**Background**

A brand that sells radio-control parts online needs a standard-size digital hobby servo: a small actuator that turns a horn to the angle a receiver asks for. Customers fit it in model aircraft, cars and small robots, with horns, trays and receivers they already own. A servo that doesn't fit, or that burns out when a linkage jams, comes back as a return. We expect to sell 100,000 a year. It is a cheap product, and cost weighs heavily.

**Goals**

- At 6 V: 0.64 N m at stall, 0.21 N m lasting, 430°/s unloaded, and a stall draw of 7.8 W.
- Carry 64 N sideways on the horn, which is the stall load on a 10 mm arm.
- Turn 45° each way for pulses of 1 to 2 ms at 50 Hz, with room for at least 80° each way on wider pulses.
- Free play at the horn below 1.5°.
- Survive a jammed linkage without burning out.
- Let the owner replace worn gears at home with a small screwdriver.

**Constraints**

- Supply of 4.8 to 6.0 V from the receiver, through a standard three-way servo plug at 2.54 mm pitch.
- Output to suit standard horns: 25-tooth spline, 5.9 mm across and 4 mm long, with a 2.6 mm horn screw.
- Fits a panel cut-out of 41.2 × 20.6 mm, held at four points 49 × 10 mm apart through 4.6 mm rubber bushes. The lead may enter the cut-out first.
- Servos stand side by side, so the body stays within 20.6 mm wide over its whole height.
- At most 30 mm deep below the mounting face, and 48 mm high in all, output included.
- At most 50 g with lead and plug.
- Used dry, in dust. No water rating is needed.

The designer's answer:

**What the ratings ask of the inside**

Stall is the load case that sizes everything. The output must give 0.64 N m while the horn pushes sideways with 64 N. A small brushed motor gives a few thousandths of a newton metre at stall and about 15,000 rpm unloaded, so the reduction has to be around 200:1. All of it must fit in a body 20.6 mm wide.

**Motor below, gears above**

The motor stands upright under a deck, beside the angle sensor, and the gears lie above the deck. Laying the motor down would save at most 2.9 mm of height (17.1 mm diameter against 20 mm over can and rear boss). It would also need a right-angle mesh, which pushes its gears along their pins. Upright, every axis is parallel and every gear is a plain spur gear.

The motor is 17.1 mm across in a bay that narrows to 17.5 mm, so it is about the largest that fits. It is wound for 15,400 rpm and 4.7 mN m at 1.42 A. Lead, plug, fuse, bridge and shunt add about 0.35 ohm, which brings stall to 1.3 A and 4.3 mN m.

**Four stages on two pins**

The stages are 10:52, 12:50, 10:36 and 10:27, or 211:1 together. With 0.7 assumed for efficiency, 4.3 mN m × 211 × 0.7 = 0.64 N m. Speed is 15,400 / 211 = 73 rpm, or 438°/s.

Three stages would save a gear. The last wheel, at module 0.6, is already 17.2 mm across and leaves about 1 mm of case wall beside it, so its ratio stays at 2.7. The other two stages would then need 8.8:1 each. At module 0.3 that is a 26 mm wheel, too wide for the body. Module 0.2 would only just fit, and would put about 30 N on teeth half as thick as those that carry 40 N here.

The four centre distances add up to 39.15 mm, while motor and output stand only 20.55 mm apart. Separate pins in a row don't fit, so the train folds back on itself. The first and third gears share a centre pin. The second turns on a short pin directly above the motor, and is shaped like a hat over a fixed hood that covers the motor's pinion and carries that pin. The first two stages both have 62 teeth at module 0.3, so both run at 9.3 mm centres.

**Teeth and pins**

At stall the last mesh carries 0.64 N m / 8.2 mm = 78 N. I estimate 75 to 86 MPa at the roots of the last three gears, which is above what plain acetal stands. They are moulded in PA6-GF30, at about 0.8 of its moist strength. Steel gears would be far stronger, but about 3 g of plastic would become some 18 g of steel and take the servo past 50 g. The first gear is acetal, which hardly swells. Its small pinion teeth carry 12 N, and their root stress is still to be worked out. The motor pinion is hobbed brass, pressed on.

The third gear loads the centre pin with 78 N and 40 N in the same direction. Taken as one point load between the pin's supports, that bends the 1.5 mm pin to about 700 MPa. Mild steel would bend, so both pins are bought hardened needle rollers, held at both ends.

**Holding the horn**

The output turns in two bearings 10.4 mm apart. With horn and tooth forces at their worst together, the upper one carries 64 × 15.65 / 10.4 + 78 × 2.5 / 10.4 = 115 N. A plain bush there, at a friction of 0.2 and 3 mm radius, would eat 0.07 N m, a tenth of the torque. Both are ball bearings.

The upper one is an open 6 × 10 × 2.5. The shielded version is 3 mm wide and would leave less than half a millimetre of roof. The lower one, 5 × 8 × 2.5, sits inside the output gear on a hollow post.

**Knowing the angle**

A potentiometer under the deck sends its shaft up through that post into the output gear, so it reads the horn itself. Driven through a gear of its own, it would read that mesh's backlash as well. Four small ribs grip the shaft's flats without play. The shaft has 0.3 mm of end play against the gear's 0.15 mm, so a push on the horn goes to the bearings and not into the sensor.

A nub on the output gear meets two shoulders in the top case at 95° each way, with about 105 N at stall.

**Three mouldings and four screws**

Gears must go in from above, and motor, sensor and board from below. That gives a middle case with the deck, a top case and a bottom cover. A loose deck plate in a two-piece shell would add a joint between the deck's seats and the walls that locate the upper ones. The middle case instead holds the motor seat, pins and post in one piece, each within 0.06 mm of its place from the centre pin's hole.

The mounting lugs belong to the top case, so the upper bearing's load reaches the panel without crossing a joint. All three pieces are injection moulded in PBT-GF30, which takes up little moisture and holds screw threads. At this volume the moulds are justified, and the shapes carry draft and cored bosses for them. Four 2 × 30 screws run from the bottom cover through the middle case into the top case.

**Board and lead**

One two-layer board lies above the bottom cover, soldered straight to the motor's tags. A foam pad holds its free end against ledges. It carries a microcontroller, a 3.3 V regulator, an H-bridge, a 2 A fuse and a shunt that lets the controller see a stall. After 2 s the current is to drop to 0.45 A, which still gives 0.45 / 1.42 × 4.7 × 211 × 0.7 = 0.22 N m. The current limit is also to fall as the servo heats up, which the microcontroller reads from a temperature sensor of its own.

The three-core lead leaves through a rubber grommet squeezed in the lower joint. The sensor's wires have a service loop so that the board can hang aside. No wire crosses a moving joint.

**Putting it together and opening it**

The motor, pinion fitted, goes in from below and is screwed from above. The short pin's boss overhangs the first gear's edge, so that gear is lowered 0.55 mm off centre and slid into mesh before the centre pin is dropped through it and the short pin pressed in. Second gear, output gear and third gear follow, each greased, then the top case. With the servo standing on its spline, potentiometer, board, grommet, cover and screws go in.

For repair, the four screws free the top case and the bottom cover. The third gear then lifts off, the output gear is pulled off the sensor's shaft against about 30 N, and the second gear follows. The centre pin is then drawn by hand, unless it has come away with the top case, and frees the first gear. Pressed in like the short pin, it would need pliers. Its hole in the middle case is therefore 1.54 mm, give or take 0.035 mm, so even the smallest leaves the 1.5 mm pin loose. The top case keeps it in.

**Against the brief**

- **Stall torque, 0.64 N m:** to be tested. On paper it is just reached, with no margin, and it rests on the assumed efficiency.
- **Speed, 430°/s:** 438°/s before friction. Drag of 2% of the motor's stall torque already causes a miss, so motor and ratio have to be worked out again, with stall torque and draw.
- **Stall draw, 7.8 W:** 6 V × 1.31 A and 0.06 W for the controller make 7.9 W on paper, just over. It rests on the estimated 0.35 ohm and is to be tested.
- **Lasting torque, 0.21 N m:** 0.22 N m at the reduced current, on the assumed efficiency; this and heating to be tested.
- **Jammed linkage:** to be tested. It depends on the controller's program, which is still to be written.
- **64 N on the horn:** to be tested. A crash, or long stalls when hot, can still strip plastic teeth. The first, left for cost and mass, needs the buyer's answer before release; teeth that strip in flight leave a model aircraft out of control above people. So the controller is to lower its current limit as the servo heats up, to what hot teeth prove to stand in a test; a hot servo then gives less than 0.64 N m, which I must ask about too.
- **Travel:** the room is met, with 95° each way between stops against 80°. The 45° for pulses of 1 to 2 ms depends on the controller's program and is to be tested.
- **Free play below 1.5°:** estimated at 1.3° as moulded. Output seats 0.06 mm too far out add 2 × 0.06 × tan 22° / 8.2 = 0.3°, so the worst servos miss at 1.6°: closer seats or a tighter last mesh must be worked out, then tested. The loose centre pin accounts for 0.15° of the 1.3°: 0.04 mm at its lower end is about 0.018 mm at the third gear's pinion, or 0.13° at the horn, and the first gear adds 0.02°.
- **Gear replacement:** missed for the motor pinion, which is pressed on. It comes away only with the motor, which is soldered to the board, so I need the buyer's answer before release: may this one brass gear be left out of home repair? If not, a motor that the owner can swap with its pinion has to be worked out; the model doesn't have one. The other four gears come out once the top case is off, but two things are to be tested: the centre pin's fit in both cases, and pressing the output gear back onto the sensor's shaft. Post and output gear can also come out 0.03 mm too thick for their bearings to slide, and have to be thinner.
- **Supply and plug:** plug met, three ways at 2.54 mm; running at 4.8 V to be tested.
- **Spline, horn screw and mounting holes:** met, with 25 teeth, 5.9 mm across and 4 mm long, a 2.15 mm pilot for the 2.6 mm screw, and 4.6 mm holes at 49 × 10 mm.
- **Cut-out and width:** met, 40.7 × 20.2 mm against 41.2 × 20.6 mm. The grommet stands out beyond the case, so the lead end goes in first.
- **Depth and height:** met, 27.1 and 43.5 mm against 30 and 48 mm.
- **Mass:** met, 42 g against 50 g.
- **Dust:** to be tested. The upper bearing is open, behind a gap of about 0.15 mm round the shaft.
- **Cost:** not costed; to be done before release.

design.py (build123d, millimetres) builds the pieces and their assembly, and ends with product, the parts list, where each made piece names the folder of its shop programs. Its other words: bodies: what moves as one, the first standing still; joins: how the copies of a body hold; joints: a tree, each at 0 in the pose drawn; stops: copies that meet at the end of a range; couples: gears, screws, belts and cables; cables: drawn only; order: each copy with the way it comes from, and how far; show: about six seconds of the product at work; yearly: how many are made in a year; spec: the ratings, loads, sizes and flows of such a product; drives: what moves each axis; tolerances: datums, sizes and fits that matter, by piece. Part 1 of 2:

FILE: design.py
"""Standard digital hobby servo, 40.7 x 20.2 x 39.4: four spur stages, two ball bearings, 25-tooth spline."""
import math
from collections import namedtuple

from build123d import *


# ---------------------------------------------------------------- case, heights from the floor
CASE_L, CASE_W, CASE_H = 40.7, 20.2, 39.4
CORNER_R = 1.0
DRAFT = 0.6
LOWER_SEAM, UPPER_SEAM = 3.5, 25.2
SEAM_GAP = 0.1  # the top case seats on the lip, under the screws
WALL, SIDE_WALL = 1.25, 1.15  # roof and sides of the top case
LIP_INSET, LIP_T, LIP_H, LIP_PLAY = 0.6, 0.85, 0.9, 0.06
LIP_TOP = UPPER_SEAM + LIP_H
LEAD_IN = 0.3  # chamfer at seats and sockets

# Standard-size servo mount: four slotted holes at 49 x 10
LUG_SPAN, LUG_W, LUG_Z, LUG_T, LUG_R = 54.6, 17.4, 27.1, 2.6, 1.0
LUG_TOP = LUG_Z + LUG_T
MOUNT_PITCH_Y, MOUNT_PITCH_X, MOUNT_D, MOUNT_SLOT = 49, 10, 4.6, 2.7
LUG_RIB_W, LUG_RIB_H, LUG_RIB_END = 1.7, 0.8, 24.0

# Top: a slightly rising band between two shoulders that fall toward the motor end
TOP_Z, LEDGE_Z, SHOULDER_MID_Z = 37.2, 34.1, 35.9
SHOULDER_BEVEL_Y, SHOULDER_BEVEL_Z, SHOULDER_R = 17.2, 35.2, 0.4
BAND_W, BAND_DRAFT, BAND_END_Y, BAND_END_Z = 17.6, 4, 18.9, 34.9
BAND_RISE = 2.5  # degrees, from the middle of the case toward the motor end
SCALLOP_R, SCALLOP_TOP_Y, SCALLOP_SLOPE = 34, -14.1, 38
PLATE_Z = 37.6
WAVE = [(0, 0.45), (4.0, 1.6), (7.6, 0.35)]  # troughs and crest of the plate's front edge, one side
BOSS_FOOT_D, BOSS_CONE_D, BOSS_CONE_Z, BOSS_STEP_D = 14.5, 11.3, 39.0, 10.3
LABEL_W, LABEL_L, LABEL_Y, LABEL_R, LABEL_PLAY, RECESS_DEPTH = 15.7, 10.7, -7.0, 0.8, 0.1, 0.15
SERIAL_W, SERIAL_H, SERIAL_Z = 10.2, 7.1, 8.5
FILM = 0.1
CEILING_Z, VAULT_W, OUTPUT_ROOM_R = 36.3, 15.4, 9.0

# Gear deck and the room under it
DECK_Z, DECK_T = 23.0, 1.6
DECK_UNDER = DECK_Z - DECK_T
BAY_WALL = 1.17  # at the lower seam, measured from the case's full size
RIB_T = 1.1

# Bottom cover
COVER_TAPER, COVER_EDGE_R = 4, 0.5
CORNER_RELIEF_R = 1.9  # the screw heads lie in open corners
FLOOR_T, COVER_LIP_T, COVER_LIP_H = 1.0, 0.8, 0.4
COVER_BOSS_R, LIP_GAP_W, COVER_PLAY = 2.8, 8, 0.25  # the lip is left out beside the motor and the grommet

# Case screws: thread-forming, 2 x 30
SCREW_X, SCREW_Y, SCREW_D, SCREW_L, SCREW_THREAD_L = 7.65, 17.9, 2, 30, 10
SCREW_HEAD_D, SCREW_HEAD_H, SCREW_SEAT_Z = 3.5, 1.3, 1.4
SCREW_CLEAR_D, SCREW_PILOT_D = 2.2, 1.65
SCREW_PILOT_ENDS = {-SCREW_Y: 32.6, SCREW_Y: 34.6}  # cored to near the shoulders
SCREW_BOSS_R = 2.0
CORNERS = [(sx * SCREW_X, sy * SCREW_Y) for sx in (-1, 1) for sy in (-1, 1)]

# ---------------------------------------------------------------- gear train, 211 : 1
# The shifts make the roots of pinion and wheel alike in strength, and include the backlash: 0.08, 0.05, 0.06 and 0.07 as moulded.
# The last two wheels have short tips, which stay clear of the pinions' round roots when the centres lie close and the nylon has swollen.
Teeth = namedtuple("Teeth", "module count shift tip_d root_d")
PRESSURE_ANGLE = 20
MOTOR_PINION, FIRST_WHEEL = Teeth(0.3, 10, 0.4, 3.84, 2.49), Teeth(0.3, 52, -0.76, 15.92, 14.56)
FIRST_PINION, SECOND_WHEEL = Teeth(0.3, 12, 0.5, 4.48, 3.14), Teeth(0.3, 50, -0.73, 15.3, 13.96)
SECOND_PINION, THIRD_WHEEL = Teeth(0.4, 10, 0.17, 5.02, 3.32), Teeth(0.4, 36, -0.12, 15.02, 13.35)
THIRD_PINION, OUTPUT_WHEEL = Teeth(0.6, 10, 0.14, 7.54, 4.94), Teeth(0.6, 27, -0.03, 17.16, 14.66)
PIN_CENTRES, OUTPUT_CENTRES = 9.3, 11.25
OUTPUT_Y = CASE_L / 2 - 10
CENTRE_Y = OUTPUT_Y - OUTPUT_CENTRES
MOTOR_Y = CENTRE_Y - PIN_CENTRES

# The gears are drawn on their thrust faces. Wheels that overlap keep 0.25 apart when the end float is used up.
END_FLOAT, WHEEL_GAP, TIP_ROOM = 0.2, 0.45, 0.3
FIRST_WHEEL_T, SECOND_WHEEL_T, OUTPUT_WHEEL_T, THIRD_WHEEL_T = 1.0, 1.7, 4.9, 3.3
FIRST_Z = DECK_Z + 0.3
SECOND_Z = FIRST_Z + FIRST_WHEEL_T + WHEEL_GAP
THIRD_Z = SECOND_Z + SECOND_WHEEL_T + WHEEL_GAP  # the output wheel begins here too
THIRD_WHEEL_Z = THIRD_Z + OUTPUT_WHEEL_T + WHEEL_GAP
GEAR_TOP = THIRD_WHEEL_Z + THIRD_WHEEL_T

PINION_Z, PINION_L, PINION_BORE, PINION_CHAMFER = FIRST_Z - 0.15, 2.4, 1.485, 0.1
FIRST_H, SECOND_H, THIRD_H = THIRD_Z - FIRST_Z, GEAR_TOP - SECOND_Z - 0.05, GEAR_TOP - THIRD_Z
HAT_D, HAT_BORE, HAT_H, HAT_ROOM_H = 8.8, 7.0, 6.9, 5.6
THIRD_HOLLOW, THIRD_HUB_DROP = 1.8, 2.2
THIRD_RIM_T, OUTPUT_RIM_T = 1.1, 1.5  # under the roots of the cored wheels
TOOTH_LEAD_IN = 0.2  # at the pinions' ends, which slide into mesh
DIMPLE_D, DIMPLE_DEPTH, FIRST_DIMPLE_X, SECOND_DIMPLE_X = 1.6, 0.3, 3.4, 5.2  # keeps the gate's scar off the face below
SCAR_GROOVE_DEPTH = 0.2  # in the deck, under the first gear's dimple
FIRST_GEAR_SLIDE = 0.55  # it is lowered beside the hood and slid into mesh

# Gear pins: needle rollers, DIN 5402-3, never over their length; a push fit in the top case
# In the middle case the short pin is pressed, and the centre pin is loose, so that the owner can draw it by hand
PIN_D, CENTRE_PIN_L, SHORT_PIN_L, PIN_ROOM, PIN_PRESS, PIN_SLIP = 1.5, 13.8, 9.8, 0.1, 0.015, 0.04
CENTRE_PIN_Z, SHORT_PIN_Z = DECK_UNDER + 0.4, 27.1
GEAR_BORE, PIN_BOSS_D, TOP_BOSS_D = 1.53, 3.3, 4.0  # the bores are sized after moulding

# Hood over the motor pinion, which carries the short pin
HOOD_D, HOOD_BORE, HOOD_ROOF_Z, HOOD_TOP_Z, PLINTH_D, PLINTH_Z = 6.4, 4.7, 26.1, 27.2, 8.2, 23.9

# Ball bearings MR106 (open, greased with the gears) and MR85ZZ: outer rings pressed to a shoulder, inner rings slid on
Bearing = namedtuple("Bearing", "bore outside width inner_ring outer_ring")
UPPER_BEARING, LOWER_BEARING = Bearing(6, 10, 2.5, 7.0, 8.8), Bearing(5, 8, 2.5, 5.8, 7.1)
UPPER_BEARING_Z, LOWER_BEARING_Z = GEAR_TOP + WHEEL_GAP, 25.6
BEARING_PRESS, BEARING_SLIP, BEARING_FLOAT = 0.03, 0.01, 0.15

# Output gear. Standard 25-tooth servo spline, 5.9 across, with a pilot hole for a 2.6 horn screw
SPLINE_TEETH, SPLINE_D, SPLINE_ROOT_D, SPLINE_L, SPLINE_TOP = 25, 5.9, 5.3, 4.0, 43.5
HORN_HOLE_D, HORN_HOLE_DEPTH = 2.15, 7.5
OUTPUT_WEB_Z, OUTPUT_WEB_T, OUTPUT_HUB_D, COLLAR_D = 28.2, 2.0, 9.8, 6.7
NUB_W, NUB_R, NUB_TOP, TRAVEL = 2.0, 7.1, 35.0, 95  # stop nub, degrees each way
STOP_T, STOP_Z, BUTTRESS_R, BUTTRESS_T, BUTTRESS_L = 1.6, THIRD_WHEEL_Z, 6.8, 1.0, 2.5

# ---------------------------------------------------------------- motor, potentiometer, board
MOTOR_D, MOTOR_L, MOTOR_BOSS_D, MOTOR_BOSS_H = 17.1, 18, 6.15, 1.6
MOTOR_SHAFT_D, MOTOR_SHAFT_L, MOTOR_HOLE_PITCH = 1.5, 4.4, 10.2
MOTOR_REAR_D, MOTOR_REAR_H, MOTOR_TAG_PITCH, MOTOR_TAG_BASE = 4.7, 2.0, 12.1, 0.3
MOTOR_SCREW_L, MOTOR_SCREW_HEAD_D, MOTOR_SCREW_HEAD_H, MOTOR_SCREW_Z = 4, 3.0, 0.6, DECK_UNDER + 2
MOTOR_HOLES = [(s * MOTOR_HOLE_PITCH / 2, MOTOR_Y) for s in (-1, 1)]
MOTOR_SEAT_D = MOTOR_BOSS_D  # a push fit, which sets the first mesh
MOTOR_BUSH_PLAY, ROTOR_END_PLAY = 0.02, 0.05
CAN_T, CAN_FRONT_T, END_CAP_T, MOTOR_BUSH_L, MOTOR_THREAD_L = 0.5, 0.8, 1.5, 1.5, 2.2
ARMATURE_D, ARMATURE_L, ARMATURE_Z, AIR_GAP, COIL_END, COMMUTATOR_D = 11.3, 7, -8.2, 0.25, 1.4, 3.2
CRADLE_DEPTH, CRADLE_TIE_Y = 8, MOTOR_Y + 5.5

POT_W, POT_H, POT_BUSH_D, POT_BUSH_H = 11, 4.5, 4.5, 1.2
POT_SHAFT_D, POT_SHAFT_L, POT_FLATS, POT_FLAT_L, POT_TAG_PITCH, POT_TAG_L = 3, 10, 2, 3.5, 2.5, 1.8
POT_Z = DECK_UNDER - POT_H
POT_SOCKET_PLAY, POT_SOCKET_LEAD_IN = 0.1, 0.5
# Four ribs in the output gear take up the play on the flats: their radius, pitch, length on the shaft, and how tight they are in all. They go on with about 30 N.
GRIP_RIB_R, GRIP_RIB_PITCH, GRIP_L, GRIP = 0.2, 1.6, 1.5, 0.09
POT_SCREW_Y, POT_SCREW_L, POT_SCREW_HEAD_D = OUTPUT_Y - POT_W / 2 - 1.9, 5, 6
POT_BOSS_R, POT_BOSS_SETBACK = 1.75, 0.2
POT_RIB_YS = (OUTPUT_Y - 3.8, OUTPUT_Y + 1.4)

BOARD_W, BOARD_T, BOARD_ENDS = 15.4, 0.8, (-17.6, 14.8)  # it ends short of the grommet, so that the lead can dip under it
BOARD_TOP = DECK_UNDER - MOTOR_L - MOTOR_TAG_BASE
BOARD_Z = BOARD_TOP - BOARD_T
BOARD_BOSS_HOLE, BOARD_TAG_SLOT = 5.2, (0.7, 2.2)
LEDGE_X = 6.7
WIRE_HOLE_D, WIRE_PAD_PITCH = 0.8, 1.9
LEAD_PADS = {k: (k * WIRE_PAD_PITCH, 13.5) for k in (1, 0, -1)}  # ground, plus, pulse
POT_PADS = {k: (k * WIRE_PAD_PITCH - 3.7, 11.1) for k in (-1, 0, 1)}  # ground, wiper, 3.3 V
LOOP_Y, LOOP_Z, LOOP_R = 4.0, 10.6, 3.2  # service loop of the potentiometer's wires, which are 36 long
PAD_W, PAD_L, PAD_R, PAD_T, PAD_Y = 12, 4, 1, 1.8, 6.2  # foam, drawn free; the board squeezes it by over a quarter

# ---------------------------------------------------------------- lead, grommet and plug
CORE_D, LEAD_Z, WIRE_D = 1.1, 2.5, 0.8
GROMMET_Y = 19.1  # inside of the end wall
NECK_W, NECK_H, NECK_L = 5.8, 2.6, 1.1  # drawn free
NOTCH_W, NOTCH_H, LEAD_GRIP = 5.5, 2.3, 0.1  # the notch squeezes the neck onto the lead, and the sleeve is tight on it
FLANGE_W, FLANGE_H, FLANGE_T, INNER_FLANGE_W = 8.6, 4.4, 1.1, 7.8
TAIL_W, TAIL_H, TAIL_TIP_W, TAIL_TIP_H, TAIL_L = 6.4, 3.3, 5.3, 2.8, 4.5

# JR servo plug: three sockets at 2.54 for 0.64 square pins
PLUG_PITCH, PLUG_L, PLUG_W, PLUG_T = 2.54, 12.5, 7.7, 2.7
PLUG_COLLAR_W, PLUG_COLLAR_L, PLUG_BEVEL = 8.2, 4.0, 0.4
LATCH_ROOT, LATCH_TIP, LATCH_W, LATCH_T, WINDOW_END = 2.7, 6.0, 1.5, 0.4, 7.2
CAVITY_W, CONTACT_W, CONTACT_END = 1.8, 1.7, 11.8
PLUG_AT, PLUG_HEADING, PLUG_ROLL = (-62.5, 48.3), 195, -22

UP = (Align.CENTER, Align.CENTER, Align.MIN)
DOWN = (Align.CENTER, Align.CENTER, Align.MAX)


# ---------------------------------------------------------------- sketches
def level(z):
    return Plane.XY.offset(z)


def lean(height, angle=DRAFT):
    return height * math.tan(math.radians(angle))


def polar(radius, angle):
    return radius * math.cos(angle), radius * math.sin(angle)


def corners(z, radius):
    """The case's four corners at height z, as far in as radius round the screws."""
    with BuildSketch(level(z)) as outline:
        with Locations(*[(x + math.copysign(radius, x), y + math.copysign(radius, y)) for x, y in CORNERS]):
            RectangleRounded(4 * radius, 4 * radius, radius)
    return outline.sketch


def plan(z, inset=0.0, boss_r=0.0):
    """The case's outline at height z, moved in by inset; with boss_r, less the four screw bosses."""
    with BuildSketch(level(z)) as outline:
        RectangleRounded(CASE_W - 2 * inset, CASE_L - 2 * inset, max(CORNER_R - inset, 0.5))
        if boss_r:
            add(corners(0, boss_r), mode=Mode.SUBTRACT)
    return outline.sketch


def drafted(sketch, height, angle=DRAFT):
    """A level sketch drawn up (or down, if height is negative), its sides leaning in by angle."""
    start = Plane((0, 0, sketch.vertices()[0].Z), z_dir=(0, 0, math.copysign(1, height)))
    prisms = []
    for outline in sketch.faces():
        with BuildPart() as prism:
            extrude(outline, abs(height), dir=start.z_dir)
            draft([face for face in prism.faces() if abs(face.normal_at().Z) < 0.5], start, angle)
        prisms += prism.solids()
    return Part(prisms)


def gear_outline(teeth, z, first_tooth=0.0):
    """Involute spur teeth with full round roots, at height z; one tooth points at first_tooth degrees."""
    pressure, step = math.radians(PRESSURE_ANGLE), 2 * math.pi / teeth.count
    base_r, tip_r, root_r = teeth.module * teeth.count / 2 * math.cos(pressure), teeth.tip_d / 2, teeth.root_d / 2
    half_at_base = (math.pi / 2 + 2 * teeth.shift * math.tan(pressure)) / teeth.count + math.tan(pressure) - pressure

    def flank(roll):
        """Radius and half angle of the tooth, where the involute has unrolled so far."""
        return base_r * math.hypot(1, roll), half_at_base - roll + math.atan(roll)

    def root_under(roll):
        """The lowest radius of the arc that touches both flanks of a gap there."""
        slope = step / 2 - half_at_base + roll
        return base_r * (1 / math.cos(slope) - math.tan(slope) + roll)

    tip_roll = math.sqrt((tip_r / base_r) ** 2 - 1)
    foot_roll = min((tip_roll * k / 500 for k in range(500)), key=lambda roll: abs(root_under(roll) - root_r))
    spots = [flank(math.sqrt(foot_roll ** 2 + (tip_roll ** 2 - foot_roll ** 2) * (k / 5) ** 1.5)) for k in range(6)]
    rising, falling = [polar(r, -half) for r, half in spots], [polar(r, half) for r, half in reversed(spots)]
    foot_r, foot_half = spots[0]
    with BuildLine() as tooth:
        Spline(*rising)
        ThreePointArc(rising[-1], (tip_r, 0), falling[0])
        Spline(*falling)
        ThreePointArc(falling[-1], polar(root_r, step / 2), polar(foot_r, step - foot_half))
    with BuildSketch(level(z)) as outline:
        add(Face(Wire([edge.rotate(Axis.Z, first_tooth + k * 360 / teeth.count) for k in range(teeth.count) for edge in tooth.edges()])))
    return outline.sketch


def gap_at(teeth, angle):
    """The tooth angle that puts a gap at this angle."""
    return angle + 180 / teeth.count


def half_section(points, y=0.0):
    """A closed (radius, z) outline, to be revolved about the upright axis at y."""
    with BuildSketch(Plane.XZ.offset(-y)) as section:
        Polygon(*points, align=None)
    return section.sketch


def upright(y):
    return Axis((0, y, 0), (0, 0, 1))


def socket(diameter, mouth, floor, y=0.0):
    """Half section of a straight hole from mouth to floor, with its lead-in."""
    r, way = diameter / 2, math.copysign(1, floor - mouth)
    return half_section([(0, mouth), (r + LEAD_IN / 2, mouth), (r, mouth + way * LEAD_IN), (r, floor), (0, floor)], y)


def tip_chamfer(teeth, end, way, size=TOOTH_LEAD_IN):
    """Half section of what a lead-in takes off the tips at the end face, which looks up (way 1) or down (-1)."""
    tip = teeth.tip_d / 2
    return half_section([(tip + 0.1, end), (tip - size, end), (tip + 0.1, end - way * (size + 0.1))])


def shoulder_profile(drop=0.0):
    """Side view of the top case's shoulders, or of the ceiling that lies drop under them."""
    end = CASE_L / 2
    with BuildSketch(Plane.YZ) as profile:
        with BuildLine():
            ThreePointArc((0, TOP_Z - drop), (-end / 2, SHOULDER_MID_Z - drop), (-end, LEDGE_Z - drop))
            Polyline((-end, LEDGE_Z - drop), (-end - 1, DECK_Z), (end + 1, DECK_Z), (end, SHOULDER_BEVEL_Z - 1.2 * drop),
                     (SHOULDER_BEVEL_Y - 0.3 * drop, TOP_Z - drop), (0, TOP_Z - drop))
        make_face()
    return profile.sketch


def scallop_section(top, drop=0.0):
    """Half section of the cone that ends the band at the motor end."""
    def radius(z):
        return SCALLOP_R + lean(TOP_Z + lean(-SCALLOP_TOP_Y, BAND_RISE) - z, 90 - SCALLOP_SLOPE) - drop / math.sin(math.radians(SCALLOP_SLOPE))

    return half_section([(0, LUG_TOP), (radius(LUG_TOP), LUG_TOP), (radius(top), top), (0, top)], SCALLOP_TOP_Y + SCALLOP_R)


def lug_outline():
    with BuildSketch(level(LUG_Z)) as lugs:
        RectangleRounded(LUG_W, LUG_SPAN, LUG_R)
        with GridLocations(MOUNT_PITCH_X, MOUNT_PITCH_Y, 2, 2):
            Circle(MOUNT_D / 2, mode=Mode.SUBTRACT)
        with GridLocations(MOUNT_PITCH_X, LUG_SPAN, 2, 2):
            Rectangle(MOUNT_SLOT, MOUNT_D, mode=Mode.SUBTRACT)
    return lugs.sketch


# ---------------------------------------------------------------- top case
LABEL_FACE = Pos(0, LABEL_Y, TOP_Z + lean(-LABEL_Y, BAND_RISE)) * Rot(-BAND_RISE, 0, 0)


def top_band():
    """The raised band: label face, scallop, and the wavy plate round the boss."""
    foot, end = LEDGE_Z - 1, CASE_L / 2
    end_slope = (end - BAND_END_Y) / (PLATE_Z - BAND_END_Z)
    with BuildPart() as band:
        with BuildSketch(Plane.YZ):
            Polygon((-end, foot), (end, foot), (end, TOP_Z), (0, TOP_Z), (-end, TOP_Z + lean(end, BAND_RISE)), align=None)
        extrude(amount=CASE_W, both=True)
        with BuildSketch(level(TOP_Z)):
            with BuildLine():
                wave = [(-x, y) for x, y in WAVE[:0:-1]] + WAVE
                for a, b in zip(wave, wave[1:]):
                    Spline(a, b, tangents=[(1, 0), (1, 0)])
                Polyline(wave[-1], (CASE_W, wave[-1][1]), (CASE_W, end), (-CASE_W, end), (-CASE_W, wave[0][1]), wave[0])
            make_face()
        extrude(amount=PLATE_Z - TOP_Z)
        with BuildSketch(Plane.XZ):
            half_foot, half_top = (BAND_W / 2 + lean(PLATE_Z - z, BAND_DRAFT) for z in (foot, CASE_H))
            Polygon((-half_foot, foot), (half_foot, foot), (half_top, CASE_H), (-half_top, CASE_H), align=None)
        extrude(amount=CASE_L, both=True, mode=Mode.INTERSECT)
        revolve(scallop_section(CASE_H), upright(SCALLOP_TOP_Y + SCALLOP_R), mode=Mode.INTERSECT)
        with BuildSketch(Plane.YZ):
            Polygon((BAND_END_Y, PLATE_Z), (BAND_END_Y + end_slope * (PLATE_Z - foot), foot), (CASE_L, foot), (CASE_L, PLATE_Z), align=None)
        extrude(amount=CASE_W, both=True, mode=Mode.SUBTRACT)
    return band.part


def gear_room():
    """The hollow of the top case."""
    end, under_label = CASE_L / 2, TOP_Z - WALL + 0.05
    with BuildPart() as ceiling:
        with BuildSketch(Plane.YZ):
            Polygon((-end, LUG_TOP + 1), (end, LUG_TOP + 1), (end, LUG_TOP + 2), (BAND_END_Y - 1.1, CEILING_Z), (2.5, CEILING_Z),
                    (1.5, under_label), (0, under_label), (-end, under_label + lean(end, BAND_RISE)), align=None)
        extrude(amount=VAULT_W / 2, both=True)
        revolve(scallop_section(PLATE_Z, WALL), upright(SCALLOP_TOP_Y + SCALLOP_R), mode=Mode.INTERSECT)
        extrude(shoulder_profile(WALL), CASE_W, both=True)
    with BuildPart() as room:
        add(drafted(plan(LIP_TOP, SIDE_WALL, SCREW_BOSS_R), PLATE_Z - LIP_TOP))
        add(ceiling.part, mode=Mode.INTERSECT)
        with Locations((0, OUTPUT_Y, LIP_TOP)):
            Cone(OUTPUT_ROOM_R + lean(STOP_Z - LIP_TOP), OUTPUT_ROOM_R, STOP_Z - LIP_TOP, align=UP)
    return room.part


def make_top_case():
    seam = UPPER_SEAM + SEAM_GAP
    seat_r, seat_top = (UPPER_BEARING.outside - BEARING_PRESS) / 2, UPPER_BEARING_Z + UPPER_BEARING.width
    with BuildPart() as case:
        # walls and shoulders
        walls = drafted(plan(LUG_Z), CASE_H - LUG_Z)
        add(walls)
        extrude(shoulder_profile(), CASE_W, both=True, mode=Mode.INTERSECT)
        fillet([e for e in case.edges() if e.bounding_box().min.Z > LEDGE_Z - 0.5 and e.bounding_box().size.X < CASE_W / 2], SHOULDER_R)
        extrude(plan(seam), LUG_Z - seam)
        add(top_band() & walls)
        # round boss and label recess
        revolve(half_section([(0, PLATE_Z), (BOSS_FOOT_D / 2, PLATE_Z), (BOSS_CONE_D / 2, BOSS_CONE_Z), (BOSS_STEP_D / 2, BOSS_CONE_Z),
                              (BOSS_STEP_D / 2, CASE_H - 0.1), (BOSS_STEP_D / 2 - 0.1, CASE_H), (0, CASE_H)], OUTPUT_Y), upright(OUTPUT_Y))
        with BuildSketch(Plane(LABEL_FACE).offset(-RECESS_DEPTH)):
            RectangleRounded(LABEL_W + 2 * LABEL_PLAY, LABEL_L + 2 * LABEL_PLAY, LABEL_R + LABEL_PLAY)
        extrude(amount=1, dir=(0, 0, 1), mode=Mode.SUBTRACT)
        # lugs with their ribs
        add(lug_plate())
        # room for the gears and rebate for the middle case's lip
        add(gear_room(), mode=Mode.SUBTRACT)
        extrude(plan(seam, LIP_INSET - LIP_PLAY), LIP_TOP - seam, mode=Mode.SUBTRACT)
        # two buttressed stop shoulders for the output gear's nub
        with BuildSketch(level(STOP_Z), mode=Mode.PRIVATE) as stops:
            for side in (-1, 1):
                with Locations(Pos(0, OUTPUT_Y) * Rot(0, 0, 90 + side * TRAVEL) * Pos(0, side * (NUB_W + STOP_T) / 2)):
                    with Locations((seat_r + 0.2, 0)):
                        Rectangle(CASE_W / 2 - seat_r - 1, STOP_T, align=(Align.MIN, Align.CENTER))
                    with Locations((BUTTRESS_R, side * BUTTRESS_L / 2)):
                        Rectangle(BUTTRESS_T, STOP_T + BUTTRESS_L)
        add(drafted(stops.sketch, CEILING_Z + 0.3 - STOP_Z, -DRAFT))
        # bearing seat, clear of the inner ring
        revolve(half_section([(0, UPPER_BEARING_Z), (seat_r + 1.0, UPPER_BEARING_Z), (seat_r + 1.2, TOP_Z - 0.5), (0, TOP_Z - 0.5)], OUTPUT_Y), upright(OUTPUT_Y))
        revolve(socket(2 * seat_r, UPPER_BEARING_Z, seat_top, OUTPUT_Y), upright(OUTPUT_Y), mode=Mode.SUBTRACT)
        with Locations((0, OUTPUT_Y, seat_top)):
            Cylinder(UPPER_BEARING.outer_ring / 2, 0.1, align=UP, mode=Mode.SUBTRACT)
            Cylinder(UPPER_BEARING.bore / 2 + 0.15, CASE_H - seat_top, align=UP, mode=Mode.SUBTRACT)
        # round sockets for both pins, in bosses that limit the gears' end float
        for y, mouth, floor, boss_d in ((CENTRE_Y, GEAR_TOP - THIRD_HUB_DROP + END_FLOAT, CENTRE_PIN_Z + CENTRE_PIN_L + PIN_ROOM, TOP_BOSS_D),
                                        (MOTOR_Y, SECOND_Z + SECOND_H + END_FLOAT, SHORT_PIN_Z + SHORT_PIN_L + PIN_ROOM, PIN_BOSS_D)):
            with Locations((0, y, mouth)):
                boss_h = CEILING_Z + 0.4 - mouth
                Cone(boss_d / 2, boss_d / 2 + lean(boss_h, 1), boss_h, align=UP)
                Cylinder(PIN_D / 2, floor - mouth, align=UP, mode=Mode.SUBTRACT)
            chamfer(case.edges(Select.LAST).group_by(Axis.Z)[0], LEAD_IN / 2)
        # pilot holes for the case screws
        for x, y in CORNERS:
            with Locations((x, y, LIP_TOP)):
                Cylinder(SCREW_PILOT_D / 2, SCREW_PILOT_ENDS[y] - LIP_TOP, align=UP, mode=Mode.SUBTRACT)
                Cone(SCREW_CLEAR_D / 2, SCREW_PILOT_D / 2, 0.6, align=UP, mode=Mode.SUBTRACT)
    return case.part


def lug_plate():
    """Both lugs and their ribs, in one plate that the gear room parts."""
    with BuildPart() as plate:
        extrude(lug_outline(), LUG_T)
        chamfer(plate.faces().sort_by(Axis.Z)[-1].edges(), 0.15)
        with BuildSketch(level(LUG_TOP)):
            SlotOverall(2 * LUG_RIB_END, LUG_RIB_W, rotation=90)
        extrude(amount=LUG_RIB_H)
        fillet(plate.faces().sort_by(Axis.Z)[-1].edges(), 0.3)
    return plate.part


# ---------------------------------------------------------------- middle case
LOWER_INSET = lean(UPPER_SEAM - LOWER_SEAM)
FIRST_GEAR_ROOM_R = FIRST_WHEEL.tip_d / 2 + TIP_ROOM
COVER_ROOM_INSET = BAY_WALL + LIP_PLAY + COVER_LIP_T


def hood():
    """Seats of the motor screws, hood over the pinion on its plinth, and boss of the short pin."""
    with BuildPart() as part:
        with BuildSketch(level(DECK_Z)):
            with Locations((0, MOTOR_Y)):
                Circle(PLINTH_D / 2)
        extrude(amount=PLINTH_Z - DECK_Z)
        with Locations(*[(x, y, DECK_Z) for x, y in MOTOR_HOLES]):
            Cylinder(MOTOR_SCREW_HEAD_D / 2 + 0.15, PLINTH_Z - DECK_Z, align=UP, mode=Mode.SUBTRACT)
            Cylinder(MOTOR_SCREW_HEAD_D / 2 + 0.4, MOTOR_SCREW_Z - DECK_Z, align=UP)
        with Locations((0, MOTOR_Y, PLINTH_Z)):
            Cone(HOOD_D / 2 + lean(HOOD_TOP_Z - PLINTH_Z, 2), HOOD_D / 2, HOOD_TOP_Z - PLINTH_Z, align=UP)
        with Locations((0, CENTRE_Y, DECK_Z)):
            Cone(FIRST_GEAR_ROOM_R, FIRST_GEAR_ROOM_R + lean(5, 1), 5, align=UP, mode=Mode.SUBTRACT)
        with Locations((0, MOTOR_Y, HOOD_ROOF_Z)):
            boss_h = SECOND_Z + HAT_ROOM_H - HOOD_ROOF_Z
            Cone(PIN_BOSS_D / 2 + lean(boss_h), PIN_BOSS_D / 2, boss_h, align=UP)
    return part.part


def pinion_room():
    """Half section of the seat for the motor's boss and the room over it."""
    seat_r, seat_top = MOTOR_SEAT_D / 2, DECK_UNDER + MOTOR_BOSS_H + 0.2
    return half_section([(0, DECK_UNDER), (seat_r + LEAD_IN, DECK_UNDER), (seat_r, DECK_UNDER + LEAD_IN), (seat_r, seat_top), (HOOD_BORE / 2, seat_top),
                         (HOOD_BORE / 2 - lean(HOOD_ROOF_Z - seat_top, 4), HOOD_ROOF_Z), (0, HOOD_ROOF_Z)], MOTOR_Y)


def make_middle_case():
    cradle_r, post_r = MOTOR_D / 2 + 0.15, (LOWER_BEARING.bore - BEARING_SLIP) / 2
    post_top, bush_r = LOWER_BEARING_Z + LOWER_BEARING.width - 0.1, POT_BUSH_D / 2 + 0.05
    rib_end = CASE_W / 2 - 0.8
    with BuildPart() as case:
        # walls and upper lip
        add(drafted(plan(UPPER_SEAM), LOWER_SEAM - UPPER_SEAM))
        extrude(plan(UPPER_SEAM, LIP_INSET), LIP_H)
        chamfer(case.faces().sort_by(Axis.Z)[-1].edges(), 0.15)
        # gear deck and the bay under it
        extrude(plan(DECK_Z, LIP_INSET + LIP_T, SCREW_BOSS_R + 0.1), LIP_TOP - DECK_Z, mode=Mode.SUBTRACT)
        add(drafted(plan(LOWER_SEAM, BAY_WALL, SCREW_BOSS_R), DECK_UNDER - LOWER_SEAM), mode=Mode.SUBTRACT)
        # motor cradle, tied to both walls
        with BuildSketch(level(DECK_UNDER), mode=Mode.PRIVATE) as cradle:
            with Locations((0, MOTOR_Y)):
                Circle(cradle_r + RIB_T)
            with Locations((0, CRADLE_TIE_Y)):
                Rectangle(2 * rib_end, RIB_T, align=(Align.CENTER, Align.MIN))
                Rectangle(CASE_W, CASE_L, align=(Align.CENTER, Align.MIN), mode=Mode.INTERSECT)
            with Locations((0, MOTOR_Y)):
                Circle(cradle_r, mode=Mode.SUBTRACT)
        add(drafted(cradle.sketch, -CRADLE_DEPTH))
        # four ribs key the potentiometer, and run on inside the cover's lip as ledges for the board
        lip_top, ledge_end = LOWER_SEAM + COVER_LIP_H + COVER_PLAY, CASE_W / 2 - COVER_ROOM_INSET - 0.05
        for inner, outer, foot in ((POT_W / 2 + 0.08, rib_end, POT_Z + 0.5), (LEDGE_X, rib_end, lip_top), (LEDGE_X, ledge_end + lean(DECK_UNDER - lip_top) - 0.1, BOARD_TOP)):
            with BuildSketch(level(DECK_UNDER), mode=Mode.PRIVATE) as ribs:
                with Locations(*[(side * (inner + outer) / 2, y) for side in (-1, 1) for y in POT_RIB_YS]):
                    Rectangle(outer - inner, RIB_T + 0.1)
            add(drafted(ribs.sketch, foot - DECK_UNDER))
        # boss for the potentiometer's screw, set back so that the washer head bears on the potentiometer and on a heel
        with Locations((0, POT_SCREW_Y, POT_Z + POT_BOSS_SETBACK)):
            Cone(POT_BOSS_R, POT_BOSS_R + lean(POT_H), POT_H - POT_BOSS_SETBACK, align=UP)
        with BuildSketch(level(DECK_UNDER), mode=Mode.PRIVATE) as heel:
            with Locations((0, POT_SCREW_Y - POT_BOSS_R + 0.3)):
                Rectangle(RIB_T + 0.4, POT_SCREW_HEAD_D / 2 - 0.8, align=(Align.CENTER, Align.MAX))
        add(drafted(heel.sketch, -POT_H))
        revolve(socket(SCREW_PILOT_D, POT_Z + POT_BOSS_SETBACK, POT_Z + POT_SCREW_L + 0.5, POT_SCREW_Y), upright(POT_SCREW_Y), mode=Mode.SUBTRACT)
        # hollow post for the lower bearing, braced to both walls
        with Locations((0, OUTPUT_Y, DECK_Z)):
            Box(2 * rib_end - 0.6, RIB_T, 1.2, align=UP)
        revolve(half_section([(0, DECK_Z), (LOWER_BEARING.inner_ring / 2, DECK_Z), (LOWER_BEARING.inner_ring / 2, LOWER_BEARING_Z), (post_r, LOWER_BEARING_Z),
                              (post_r, post_top - LEAD_IN), (post_r - LEAD_IN / 2, post_top), (0, post_top)], OUTPUT_Y), upright(OUTPUT_Y))
        revolve(half_section([(0, DECK_UNDER), (bush_r + LEAD_IN, DECK_UNDER), (bush_r, DECK_UNDER + LEAD_IN), (bush_r, DECK_UNDER + POT_BUSH_H + 0.1),
                              (POT_SHAFT_D / 2 + 0.17, DECK_UNDER + POT_BUSH_H + 0.1), (POT_SHAFT_D / 2 + 0.1, post_top), (0, post_top)], OUTPUT_Y),
                upright(OUTPUT_Y), mode=Mode.SUBTRACT)
        with Locations((0, CENTRE_Y + FIRST_GEAR_SLIDE, DECK_Z)):
            Cylinder(FIRST_WHEEL.tip_d / 2 + 0.1, LOWER_BEARING_Z - DECK_Z, align=UP, mode=Mode.SUBTRACT)  # the first gear's way in
        # hood, thrust pad in its groove, and the sockets of both pins
        add(hood())
        revolve(pinion_room(), upright(MOTOR_Y), mode=Mode.SUBTRACT)
        with Locations((0, CENTRE_Y, DECK_Z - SCAR_GROOVE_DEPTH)):
            Cylinder(FIRST_DIMPLE_X + DIMPLE_D / 2, SCAR_GROOVE_DEPTH, align=UP, mode=Mode.SUBTRACT)
            Cylinder(PIN_BOSS_D / 2 + 0.3, FIRST_Z - DECK_Z + SCAR_GROOVE_DEPTH, align=UP)
        for y, hole_d, mouth, floor in ((MOTOR_Y, PIN_D - PIN_PRESS, SECOND_Z + HAT_ROOM_H, SHORT_PIN_Z), (CENTRE_Y, PIN_D + PIN_SLIP, FIRST_Z, CENTRE_PIN_Z)):
            revolve(socket(hole_d, mouth, floor, y), upright(y), mode=Mode.SUBTRACT)
        # holes for the motor screws, and for the case screws, cored from both ends
        with Locations(*[(x, y, DECK_UNDER) for x, y in MOTOR_HOLES]):
            Cylinder(SCREW_CLEAR_D / 2, MOTOR_SCREW_Z - DECK_UNDER, align=UP, mode=Mode.SUBTRACT)
        reach = (LIP_TOP - LOWER_SEAM) / 2
        with Locations(*[(x, y, LOWER_SEAM + reach) for x, y in CORNERS]):
            Cone(SCREW_CLEAR_D / 2, SCREW_CLEAR_D / 2 + lean(reach), reach, align=UP, mode=Mode.SUBTRACT)
            Cone(SCREW_CLEAR_D / 2 + lean(reach), SCREW_CLEAR_D / 2, reach, align=DOWN, mode=Mode.SUBTRACT)
        # notch for the grommet
        with Locations((0, CASE_L / 2, LEAD_Z)):
            Box(NOTCH_W, 4, NOTCH_H, mode=Mode.SUBTRACT)
    return case.part


# ---------------------------------------------------------------- bottom cover
def make_bottom_cover():
    with BuildPart() as cover:
        add(drafted(plan(LOWER_SEAM, LOWER_INSET), -LOWER_SEAM, COVER_TAPER))
        fillet(cover.faces().sort_by(Axis.Z)[0].edges(), COVER_EDGE_R)
        chamfer(cover.faces().sort_by(Axis.Z)[-1].edges(), SEAM_GAP)
        # open corners and holes for the screws
        extrude(corners(0, CORNER_RELIEF_R), SCREW_SEAT_Z, mode=Mode.SUBTRACT)
        with Locations(*CORNERS):
            Cylinder(SCREW_CLEAR_D / 2, LOWER_SEAM, align=UP, mode=Mode.SUBTRACT)
        # lip, hollow and room for the motor's end
        with BuildSketch(level(LOWER_SEAM)):
            add(plan(0, BAY_WALL + LIP_PLAY, SCREW_BOSS_R + 0.1))
            with Locations((0, MOTOR_Y)):
                Rectangle(CASE_W, LIP_GAP_W, mode=Mode.SUBTRACT)
            Rectangle(LIP_GAP_W, CASE_L, mode=Mode.SUBTRACT)
            Rectangle(CASE_W - 2 * COVER_ROOM_INSET, CASE_L - 2 * COVER_ROOM_INSET, mode=Mode.SUBTRACT)
        extrude(amount=COVER_LIP_H)
        extrude(plan(FLOOR_T, COVER_ROOM_INSET, COVER_BOSS_R), LOWER_SEAM - FLOOR_T, mode=Mode.SUBTRACT)
        with Locations((0, MOTOR_Y, DECK_UNDER - MOTOR_L - COVER_PLAY)):
            Cylinder(MOTOR_D / 2 + COVER_PLAY, LOWER_SEAM, align=UP, mode=Mode.SUBTRACT)
        # pocket and notch for the grommet
        with Locations((0, GROMMET_Y, FLOOR_T)):
            Box(INNER_FLANGE_W + 0.2, 2, LOWER_SEAM, align=(Align.CENTER, Align.MAX, Align.MIN), mode=Mode.SUBTRACT)
        with Locations((0, CASE_L / 2, LEAD_Z - NOTCH_H / 2)):
            Box(NOTCH_W, 4, LOWER_SEAM, align=UP, mode=Mode.SUBTRACT)
    return cover.part


# ---------------------------------------------------------------- gears, each on its own axis with z = 0 at its underside
def make_motor_pinion():
    with BuildPart() as pinion:
        extrude(gear_outline(MOTOR_PINION, 0), PINION_L)
        revolve(tip_chamfer(MOTOR_PINION, PINION_L, 1, PINION_CHAMFER), mode=Mode.SUBTRACT)
        Cylinder(PINION_BORE / 2, PINION_L, align=UP, mode=Mode.SUBTRACT)
    return pinion.part


def make_first_gear(bore=GEAR_BORE):
    with BuildPart() as gear:
        extrude(gear_outline(FIRST_WHEEL, 0, gap_at(FIRST_WHEEL, -90)), FIRST_WHEEL_T)
        extrude(gear_outline(FIRST_PINION, FIRST_WHEEL_T, -90), FIRST_H - FIRST_WHEEL_T)
        revolve(tip_chamfer(FIRST_PINION, FIRST_H, 1), mode=Mode.SUBTRACT)
        revolve(socket(bore, FIRST_H, 0), mode=Mode.SUBTRACT)
        with Locations((FIRST_DIMPLE_X, 0)):
            Cone(DIMPLE_D / 2 + 0.1, DIMPLE_D / 2, DIMPLE_DEPTH, align=UP, mode=Mode.SUBTRACT)
    return gear.part


def make_second_gear(bore=GEAR_BORE):
    with BuildPart() as gear:
        extrude(gear_outline(SECOND_WHEEL, 0, gap_at(SECOND_WHEEL, 90)), SECOND_WHEEL_T)
        # the hat that covers the deck's hood
        with Locations((0, 0, SECOND_WHEEL_T)):
            Cone(HAT_D / 2 + lean(HAT_H - SECOND_WHEEL_T, 1), HAT_D / 2, HAT_H - SECOND_WHEEL_T, align=UP)
        fillet(gear.faces().sort_by(Axis.Z)[-1].edges(), 0.6)
        extrude(gear_outline(SECOND_PINION, HAT_H, 90), SECOND_H - HAT_H)
        revolve(tip_chamfer(SECOND_PINION, SECOND_H, 1), mode=Mode.SUBTRACT)
        revolve(half_section([(0, 0), (HAT_BORE / 2 + lean(HAT_ROOM_H, 2), 0), (HAT_BORE / 2, HAT_ROOM_H - LEAD_IN), (HAT_BORE / 2 - LEAD_IN, HAT_ROOM_H),
                              (0, HAT_ROOM_H)]), mode=Mode.SUBTRACT)
        revolve(socket(bore, HAT_ROOM_H, SECOND_H), mode=Mode.SUBTRACT)
        with Locations((SECOND_DIMPLE_X, 0)):
            Cone(DIMPLE_D / 2 + 0.1, DIMPLE_D / 2, DIMPLE_DEPTH, align=UP, mode=Mode.SUBTRACT)
    return gear.part


def make_third_gear(bore=GEAR_BORE):
    wheel_z = THIRD_WHEEL_Z - THIRD_Z
    with BuildPart() as gear:
        extrude(gear_outline(THIRD_PINION, 0, 90), wheel_z)
        revolve(tip_chamfer(THIRD_PINION, 0, -1), mode=Mode.SUBTRACT)
        extrude(gear_outline(THIRD_WHEEL, wheel_z, gap_at(THIRD_WHEEL, -90)), THIRD_WHEEL_T)
        # cored inside the rim; the hub lies low, for a deep socket in the top case
        rim, hub, hub_top, web_top = THIRD_WHEEL.root_d / 2 - THIRD_RIM_T, TOP_BOSS_D / 2 + 0.2, THIRD_H - THIRD_HUB_DROP, THIRD_H - THIRD_HOLLOW
        revolve(half_section([(0, THIRD_H), (0, hub_top), (hub, hub_top), (hub + 0.4, web_top), (rim - 0.2, web_top), (rim, THIRD_H)]), mode=Mode.SUBTRACT)
        revolve(socket(bore, 0, hub_top), mode=Mode.SUBTRACT)
    return gear.part


def pot_socket(z, play):
    with BuildSketch(level(z)) as outline:
        Circle((POT_SHAFT_D + play) / 2 + 0.05)
        Rectangle(POT_FLATS + play, 2 * POT_SHAFT_D, mode=Mode.INTERSECT)
    return outline.sketch


def make_output_gear():
    def own(z):
        return z - LOWER_BEARING_Z

    wheel_z, wheel_top = own(THIRD_Z), own(THIRD_Z + OUTPUT_WHEEL_T)
    web_z, web_top = own(OUTPUT_WEB_Z), own(OUTPUT_WEB_Z + OUTPUT_WEB_T)
    rim, hub, collar = OUTPUT_WHEEL.root_d / 2 - OUTPUT_RIM_T, OUTPUT_HUB_D / 2, COLLAR_D / 2
    journal, spline_z, top = (UPPER_BEARING.bore - BEARING_SLIP) / 2, own(SPLINE_TOP - SPLINE_L), own(SPLINE_TOP)
    shoulder, pot_top = own(UPPER_BEARING_Z - BEARING_FLOAT), own(DECK_UNDER + POT_SHAFT_L)
    with BuildPart() as gear:
        # wheel, cored from both sides, with the hub of the lower bearing
        extrude(gear_outline(OUTPUT_WHEEL, wheel_z, 90), OUTPUT_WHEEL_T)
        revolve(half_section([(0, wheel_z), (rim, wheel_z), (rim - 0.03, web_z), (0, web_z)]), mode=Mode.SUBTRACT)
        revolve(half_section([(0, web_top), (rim - 0.1, web_top), (rim, wheel_top), (0, wheel_top)]), mode=Mode.SUBTRACT)
        revolve(half_section([(0, 0), (hub, 0), (hub + 0.03, web_z), (collar + 0.07, web_top), (collar, shoulder), (journal, shoulder),
                              (journal, spline_z - LEAD_IN), (SPLINE_D / 2, spline_z), (0, spline_z)]))
        # stop nub
        with BuildSketch(level(web_top)):
            Rectangle(NUB_W, NUB_R, align=(Align.CENTER, Align.MIN))
        extrude(amount=own(NUB_TOP) - web_top, taper=DRAFT)
        # spline and the horn screw's hole
        with BuildSketch(level(spline_z)):
            step = 2 * math.pi / SPLINE_TEETH
            Polygon(*[polar(d / 2, (k + part) * step) for k in range(SPLINE_TEETH)
                      for d, part in ((SPLINE_D, -0.12), (SPLINE_D, 0.12), (SPLINE_ROOT_D, 0.42), (SPLINE_ROOT_D, 0.58))], align=None)
        extrude(amount=SPLINE_L)
        revolve(half_section([(SPLINE_ROOT_D / 2 + 0.05, top), (SPLINE_D / 2 + 0.1, top - 0.35), (SPLINE_D / 2 + 0.1, top)]), mode=Mode.SUBTRACT)
        revolve(socket(HORN_HOLE_D, top, top - HORN_HOLE_DEPTH), mode=Mode.SUBTRACT)
        # seat of the lower bearing, clear of its inner ring
        revolve(socket(LOWER_BEARING.outside - BEARING_PRESS, 0, LOWER_BEARING.width), mode=Mode.SUBTRACT)
        relief = LOWER_BEARING.width + 0.35
        Cylinder(LOWER_BEARING.outer_ring / 2, relief, align=UP, mode=Mode.SUBTRACT)
        # socket for the potentiometer's flats, with a funnel and four pointed ribs
        throat, roof = relief + POT_SOCKET_LEAD_IN, pot_top + 1.5
        loft([pot_socket(relief, POT_SOCKET_PLAY + 2 * POT_SOCKET_LEAD_IN), pot_socket(throat, POT_SOCKET_PLAY)], mode=Mode.SUBTRACT)
        extrude(pot_socket(throat, POT_SOCKET_PLAY), roof - throat, mode=Mode.SUBTRACT)
        with Locations((0, 0, pot_top - GRIP_L)), GridLocations(POT_FLATS - GRIP + 2 * GRIP_RIB_R, GRIP_RIB_PITCH, 2, 2):
            Cylinder(GRIP_RIB_R, roof - pot_top + GRIP_L, align=UP)
            Cone(GRIP_RIB_R / 2, GRIP_RIB_R, POT_SOCKET_LEAD_IN, align=DOWN)
    return gear.part


# ---------------------------------------------------------------- board, pad, grommet, labels
def board_outline():
    """Relieved at the motor end for the screw bosses."""
    with BuildSketch() as outline:
        with Locations((0, BOARD_ENDS[0])):
            Rectangle(BOARD_W, BOARD_ENDS[1] - BOARD_ENDS[0], align=(Align.CENTER, Align.MIN))
        add(corners(0, COVER_BOSS_R + COVER_PLAY), mode=Mode.SUBTRACT)
    return outline.sketch


def make_board():
    with BuildPart() as board:
        with BuildSketch():
            add(board_outline())
            with Locations((0, MOTOR_Y)):
                Circle(BOARD_BOSS_HOLE / 2, mode=Mode.SUBTRACT)
                with GridLocations(MOTOR_TAG_PITCH, 0, 2, 1):
                    SlotOverall(BOARD_TAG_SLOT[1], BOARD_TAG_SLOT[0], rotation=90, mode=Mode.SUBTRACT)
            with Locations(*LEAD_PADS.values(), *POT_PADS.values()):
                Circle(WIRE_HOLE_D / 2, mode=Mode.SUBTRACT)
        extrude(amount=BOARD_T)
    return board.part


def make_foam_pad():
    with BuildPart() as pad:
        with BuildSketch():
            RectangleRounded(PAD_W, PAD_L, PAD_R)
        extrude(amount=PAD_T)
    return pad.part


def make_grommet():
    """Along z from the inside of the case's end wall."""
    with BuildPart() as grommet:
        with BuildSketch():
            with Locations((0, -NECK_H / 2)):
                Rectangle(INNER_FLANGE_W, (FLANGE_H + NECK_H) / 2, align=(Align.CENTER, Align.MIN))
        extrude(amount=-1)
        Box(NECK_W, NECK_H, NECK_L, align=UP)
        with BuildSketch(level(NECK_L)):
            RectangleRounded(FLANGE_W, FLANGE_H, 0.5)
        extrude(amount=FLANGE_T)
        with BuildSketch(level(NECK_L + FLANGE_T)):
            RectangleRounded(TAIL_W, TAIL_H, 0.5)
        with BuildSketch(level(NECK_L + FLANGE_T + TAIL_L)):
            RectangleRounded(TAIL_TIP_W, TAIL_TIP_H, 0.5)
        loft()
        extrude(lead_section(), 10, both=True, mode=Mode.SUBTRACT)
    return grommet.part


def lead_section():
    with BuildSketch() as section:
        SlotOverall(3 * CORE_D - LEAD_GRIP, CORE_D - LEAD_GRIP)
    return section.sketch


def make_top_label():
    with BuildPart() as label:
        with BuildSketch():
            RectangleRounded(LABEL_W, LABEL_L, LABEL_R)
        extrude(amount=FILM)
    return label.part


def make_serial_label():
    with BuildPart() as label:
        with BuildSketch():
            Rectangle(SERIAL_W, SERIAL_H)
        extrude(amount=FILM)
    return label.part

# ---------------------------------------------------------------- bought parts
def make_motor():
    """Front face on z = 0, shaft toward +z."""
    with BuildPart() as motor:
        Cylinder(MOTOR_D / 2, MOTOR_L, align=DOWN)
        fillet(motor.edges().sort_by(Axis.Z)[-1], 0.5)
        Cylinder(MOTOR_BOSS_D / 2, MOTOR_BOSS_H, align=UP)
        chamfer(motor.edges().sort_by(Axis.Z)[-1], 0.3)
        with Locations((0, 0, -MOTOR_L)):
            Cylinder(MOTOR_REAR_D / 2, MOTOR_REAR_H, align=DOWN)
            fillet(motor.edges().sort_by(Axis.Z)[0], 0.5)
            with GridLocations(MOTOR_TAG_PITCH, 0, 2, 1):
                Box(2, 3.9, MOTOR_TAG_BASE, align=DOWN)
                Box(0.3, 1.8, MOTOR_REAR_H, align=DOWN)
        # room for the rotor, front bush, two ferrite magnets and two brushes
        with Locations((0, 0, -CAN_FRONT_T)):
            Cylinder(MOTOR_D / 2 - CAN_T, MOTOR_L - CAN_FRONT_T - END_CAP_T, align=DOWN, mode=Mode.SUBTRACT)
        Cylinder(MOTOR_REAR_D / 2, MOTOR_BUSH_L, align=DOWN)
        with BuildSketch(level(ARMATURE_Z)):
            Circle(MOTOR_D / 2 - CAN_T / 2)
            Circle(ARMATURE_D / 2 + AIR_GAP, mode=Mode.SUBTRACT)
            Rectangle(MOTOR_D, 5, mode=Mode.SUBTRACT)
        extrude(amount=ARMATURE_L / 2 + COIL_END, both=True)
        with PolarLocations(COMMUTATOR_D / 2 + 0.02, 2):
            with Locations((0, 0, END_CAP_T - MOTOR_L)):
                Box(MOTOR_TAG_PITCH / 2 - 1, 1.5, 2, align=(Align.MIN, Align.CENTER, Align.MIN))
        with GridLocations(MOTOR_HOLE_PITCH, 0, 2, 1):
            Cylinder(SCREW_D / 2 + CAN_T, MOTOR_THREAD_L, align=DOWN)
            Cylinder(SCREW_D / 2, MOTOR_THREAD_L, align=DOWN, mode=Mode.SUBTRACT)
        with GridLocations(0, 14.2, 1, 2):
            Box(2, 1.4, 0.5, align=DOWN, mode=Mode.SUBTRACT)  # tabs that hold the magnets
        with Locations((0, 0, MOTOR_BOSS_H)):
            Cylinder((MOTOR_SHAFT_D + MOTOR_BUSH_PLAY) / 2, MOTOR_BOSS_H + MOTOR_L + 1, align=DOWN, mode=Mode.SUBTRACT)
    return motor.part


def make_motor_rotor():
    """Shaft, three wound poles and commutator."""
    outward = (Align.MIN, Align.CENTER)
    with BuildPart() as rotor:
        with Locations((0, 0, MOTOR_SHAFT_L)):
            Cylinder(MOTOR_SHAFT_D / 2, MOTOR_SHAFT_L + MOTOR_L + 0.95, align=DOWN)
        chamfer(rotor.edges().sort_by(Axis.Z)[-1], 0.15)
        with BuildSketch(level(ARMATURE_Z)):
            Circle(ARMATURE_D / 2)
            Circle(ARMATURE_D / 2 - 0.8, mode=Mode.SUBTRACT)
            with PolarLocations(0, 3, start_angle=60):
                Rectangle(ARMATURE_D, 1.4, align=outward, mode=Mode.SUBTRACT)
            with PolarLocations(0, 3):
                Rectangle(ARMATURE_D / 2 - 0.4, 1.6, align=outward)
        extrude(amount=ARMATURE_L / 2, both=True)
        for pole in range(3):
            with BuildSketch(Plane.YZ.rotated((0, 0, 120 * pole)).offset(COMMUTATOR_D / 2)):
                with Locations((0, ARMATURE_Z)):
                    RectangleRounded(1.6 + 2 * COIL_END, ARMATURE_L + 2 * COIL_END, COIL_END)
            extrude(amount=2.6)
        with Locations((0, 0, -MOTOR_BUSH_L - ROTOR_END_PLAY)):
            Cylinder(MOTOR_SHAFT_D / 2 + 0.5, MOTOR_L - MOTOR_BUSH_L - END_CAP_T - 2 * ROTOR_END_PLAY, align=DOWN)
        with Locations((0, 0, END_CAP_T - MOTOR_L + LEAD_IN)):
            Cylinder(COMMUTATOR_D / 2, 2.8, align=UP)
    return rotor.part


def make_pot_body():
    """Front face on z = 0, shaft toward +z, tags toward +y."""
    with BuildPart() as body:
        with BuildSketch():
            RectangleRounded(POT_W, POT_W, 0.8)
        extrude(amount=-POT_H)
        Cylinder(POT_BUSH_D / 2, POT_BUSH_H, align=UP)
        with Locations((0, POT_W / 2, 1 - POT_H)):
            with GridLocations(POT_TAG_PITCH, 0, 3, 1):
                Box(1, POT_TAG_L, 0.3, align=(Align.CENTER, Align.MIN, Align.MIN))
        with Locations((0, 0, 1 - POT_H)):
            Cylinder(POT_SHAFT_D / 2 + 0.02, POT_H + POT_BUSH_H, align=UP, mode=Mode.SUBTRACT)
    return body.part


def make_pot_shaft():
    with BuildPart() as shaft:
        with Locations((0, 0, POT_SHAFT_L)):
            Cylinder(POT_SHAFT_D / 2, POT_SHAFT_L + POT_H - 1.05, align=DOWN)
            with GridLocations(POT_FLATS + 1, 0, 2, 1):
                Box(1, POT_SHAFT_D, POT_FLAT_L, align=DOWN, mode=Mode.SUBTRACT)
        chamfer(shaft.faces().sort_by(Axis.Z)[-1].edges(), LEAD_IN)
    return shaft.part


def make_inner_ring(bearing):
    with BuildPart() as ring:
        Cylinder(bearing.inner_ring / 2, bearing.width, align=UP)
        Hole(bearing.bore / 2)
        chamfer(ring.edges().filter_by(GeomType.CIRCLE).group_by(SortBy.RADIUS)[0], 0.1)
    return ring.part


def make_outer_ring(bearing):
    """With its balls, and their cage or shields."""
    with BuildPart() as ring:
        Cylinder(bearing.outside / 2, bearing.width, align=UP)
        chamfer(ring.edges().filter_by(GeomType.CIRCLE), 0.1)
        Hole(bearing.inner_ring / 2 + 0.02)
        with Locations((0, 0, 0), (0, 0, bearing.width)):
            Cylinder(bearing.outer_ring / 2, 0.3, mode=Mode.SUBTRACT)
    return ring.part


def make_pin(length):
    with BuildPart() as pin:
        Cylinder(PIN_D / 2, length, align=UP)
        chamfer(pin.edges().filter_by(GeomType.CIRCLE), 0.15)
    return pin.part


def make_screw(length, head_d, head_h, washer_d=0.0):
    """Cross-recessed pan head on z = 0, shank toward -z."""
    with BuildPart() as screw:
        Cylinder(head_d / 2, head_h, align=UP)
        fillet(screw.edges().sort_by(Axis.Z)[-1], 0.45 * head_h)
        if washer_d:
            Cylinder(washer_d / 2, 0.5, align=UP)
        Cylinder(SCREW_D / 2, length, align=DOWN)
        chamfer(screw.edges().sort_by(Axis.Z)[0], 0.25)
        for plane in (Plane.XZ, Plane.YZ):
            with BuildSketch(plane):
                Polygon((-1, head_h), (-0.3, head_h - 0.8), (0.3, head_h - 0.8), (1, head_h), align=None)
            extrude(amount=0.22, both=True, mode=Mode.SUBTRACT)
    return screw.part


def make_plug_housing():
    """Along x from the wire end, latches uppermost."""
    back = (Align.MIN, Align.CENTER, Align.MIN)
    floor_z = (PLUG_T - CAVITY_W) / 2
    with BuildPart() as plug:
        Box(PLUG_L, PLUG_W, PLUG_T, align=back)
        chamfer(plug.edges().filter_by(Axis.X).group_by(Axis.Z)[-1], PLUG_BEVEL)
        Box(PLUG_COLLAR_L, PLUG_COLLAR_W, PLUG_T, align=back)
        with Locations((LATCH_ROOT, 0, PLUG_T - LATCH_T - 0.1)):
            Box(WINDOW_END - LATCH_ROOT, PLUG_COLLAR_W, 1, align=back, mode=Mode.SUBTRACT)
        with GridLocations(0, PLUG_PITCH, 1, 3):
            with Locations((0, 0, floor_z)):
                Box(CONTACT_END, CAVITY_W, CAVITY_W, align=back, mode=Mode.SUBTRACT)
            with Locations(Pos(PLUG_L, 0, PLUG_T / 2)):
                Box(2, 1.1, 1.1, mode=Mode.SUBTRACT)
        # three latches, each with a barb behind its contact's box
        for k in (-1, 0, 1):
            with BuildSketch(Plane.XZ.offset(k * PLUG_PITCH)):
                Polygon((LATCH_ROOT, PLUG_T), (LATCH_ROOT, PLUG_T - LATCH_T), (LATCH_TIP - 1.3, PLUG_T - LATCH_T - 0.1), (LATCH_TIP - 0.2, PLUG_T - LATCH_T - 0.5),
                        (LATCH_TIP, PLUG_T - LATCH_T - 0.5), (LATCH_TIP, PLUG_T - 0.2), align=None)
            extrude(amount=LATCH_W / 2, both=True)
    return plug.part


def make_plug_contact():
    """Crimp socket, along x like the housing, its axis on z = 0."""
    back = (Align.MIN, Align.CENTER, Align.CENTER)
    box_x = LATCH_TIP + 0.05
    with BuildPart() as contact:
        with Locations((box_x, 0, 0)):
            Box(CONTACT_END - box_x, CONTACT_W, CONTACT_W, align=back)
        fillet(contact.edges().filter_by(Axis.X), 0.3)
        with Locations((box_x + 1.5, 0, 0)):
            Box(CONTACT_END, 0.64, 0.64, align=back, mode=Mode.SUBTRACT)
        with Locations((box_x, 0, CONTACT_W / 2)):
            Box(CONTACT_END, 0.1, 0.3, align=back, mode=Mode.SUBTRACT)  # seam of the folded box
        with Locations((2.6, 0, -0.3)):
            Box(box_x - 2.6, 1.2, CONTACT_W - 0.6, align=back)  # conductor crimp
        with BuildSketch(Plane.YZ.offset(0.8)):
            Circle(CONTACT_W / 2 - 0.05)
            Circle(CORE_D / 2 + 0.03, mode=Mode.SUBTRACT)
        extrude(amount=1.8)  # insulation crimp
    return contact.part


# ---------------------------------------------------------------- places
PLUG_PLACE = Pos(*PLUG_AT, PLUG_COLLAR_W / 2 * math.sin(math.radians(-PLUG_ROLL))) * Rot(0, 0, PLUG_HEADING) * Rot(PLUG_ROLL, 0, 0)
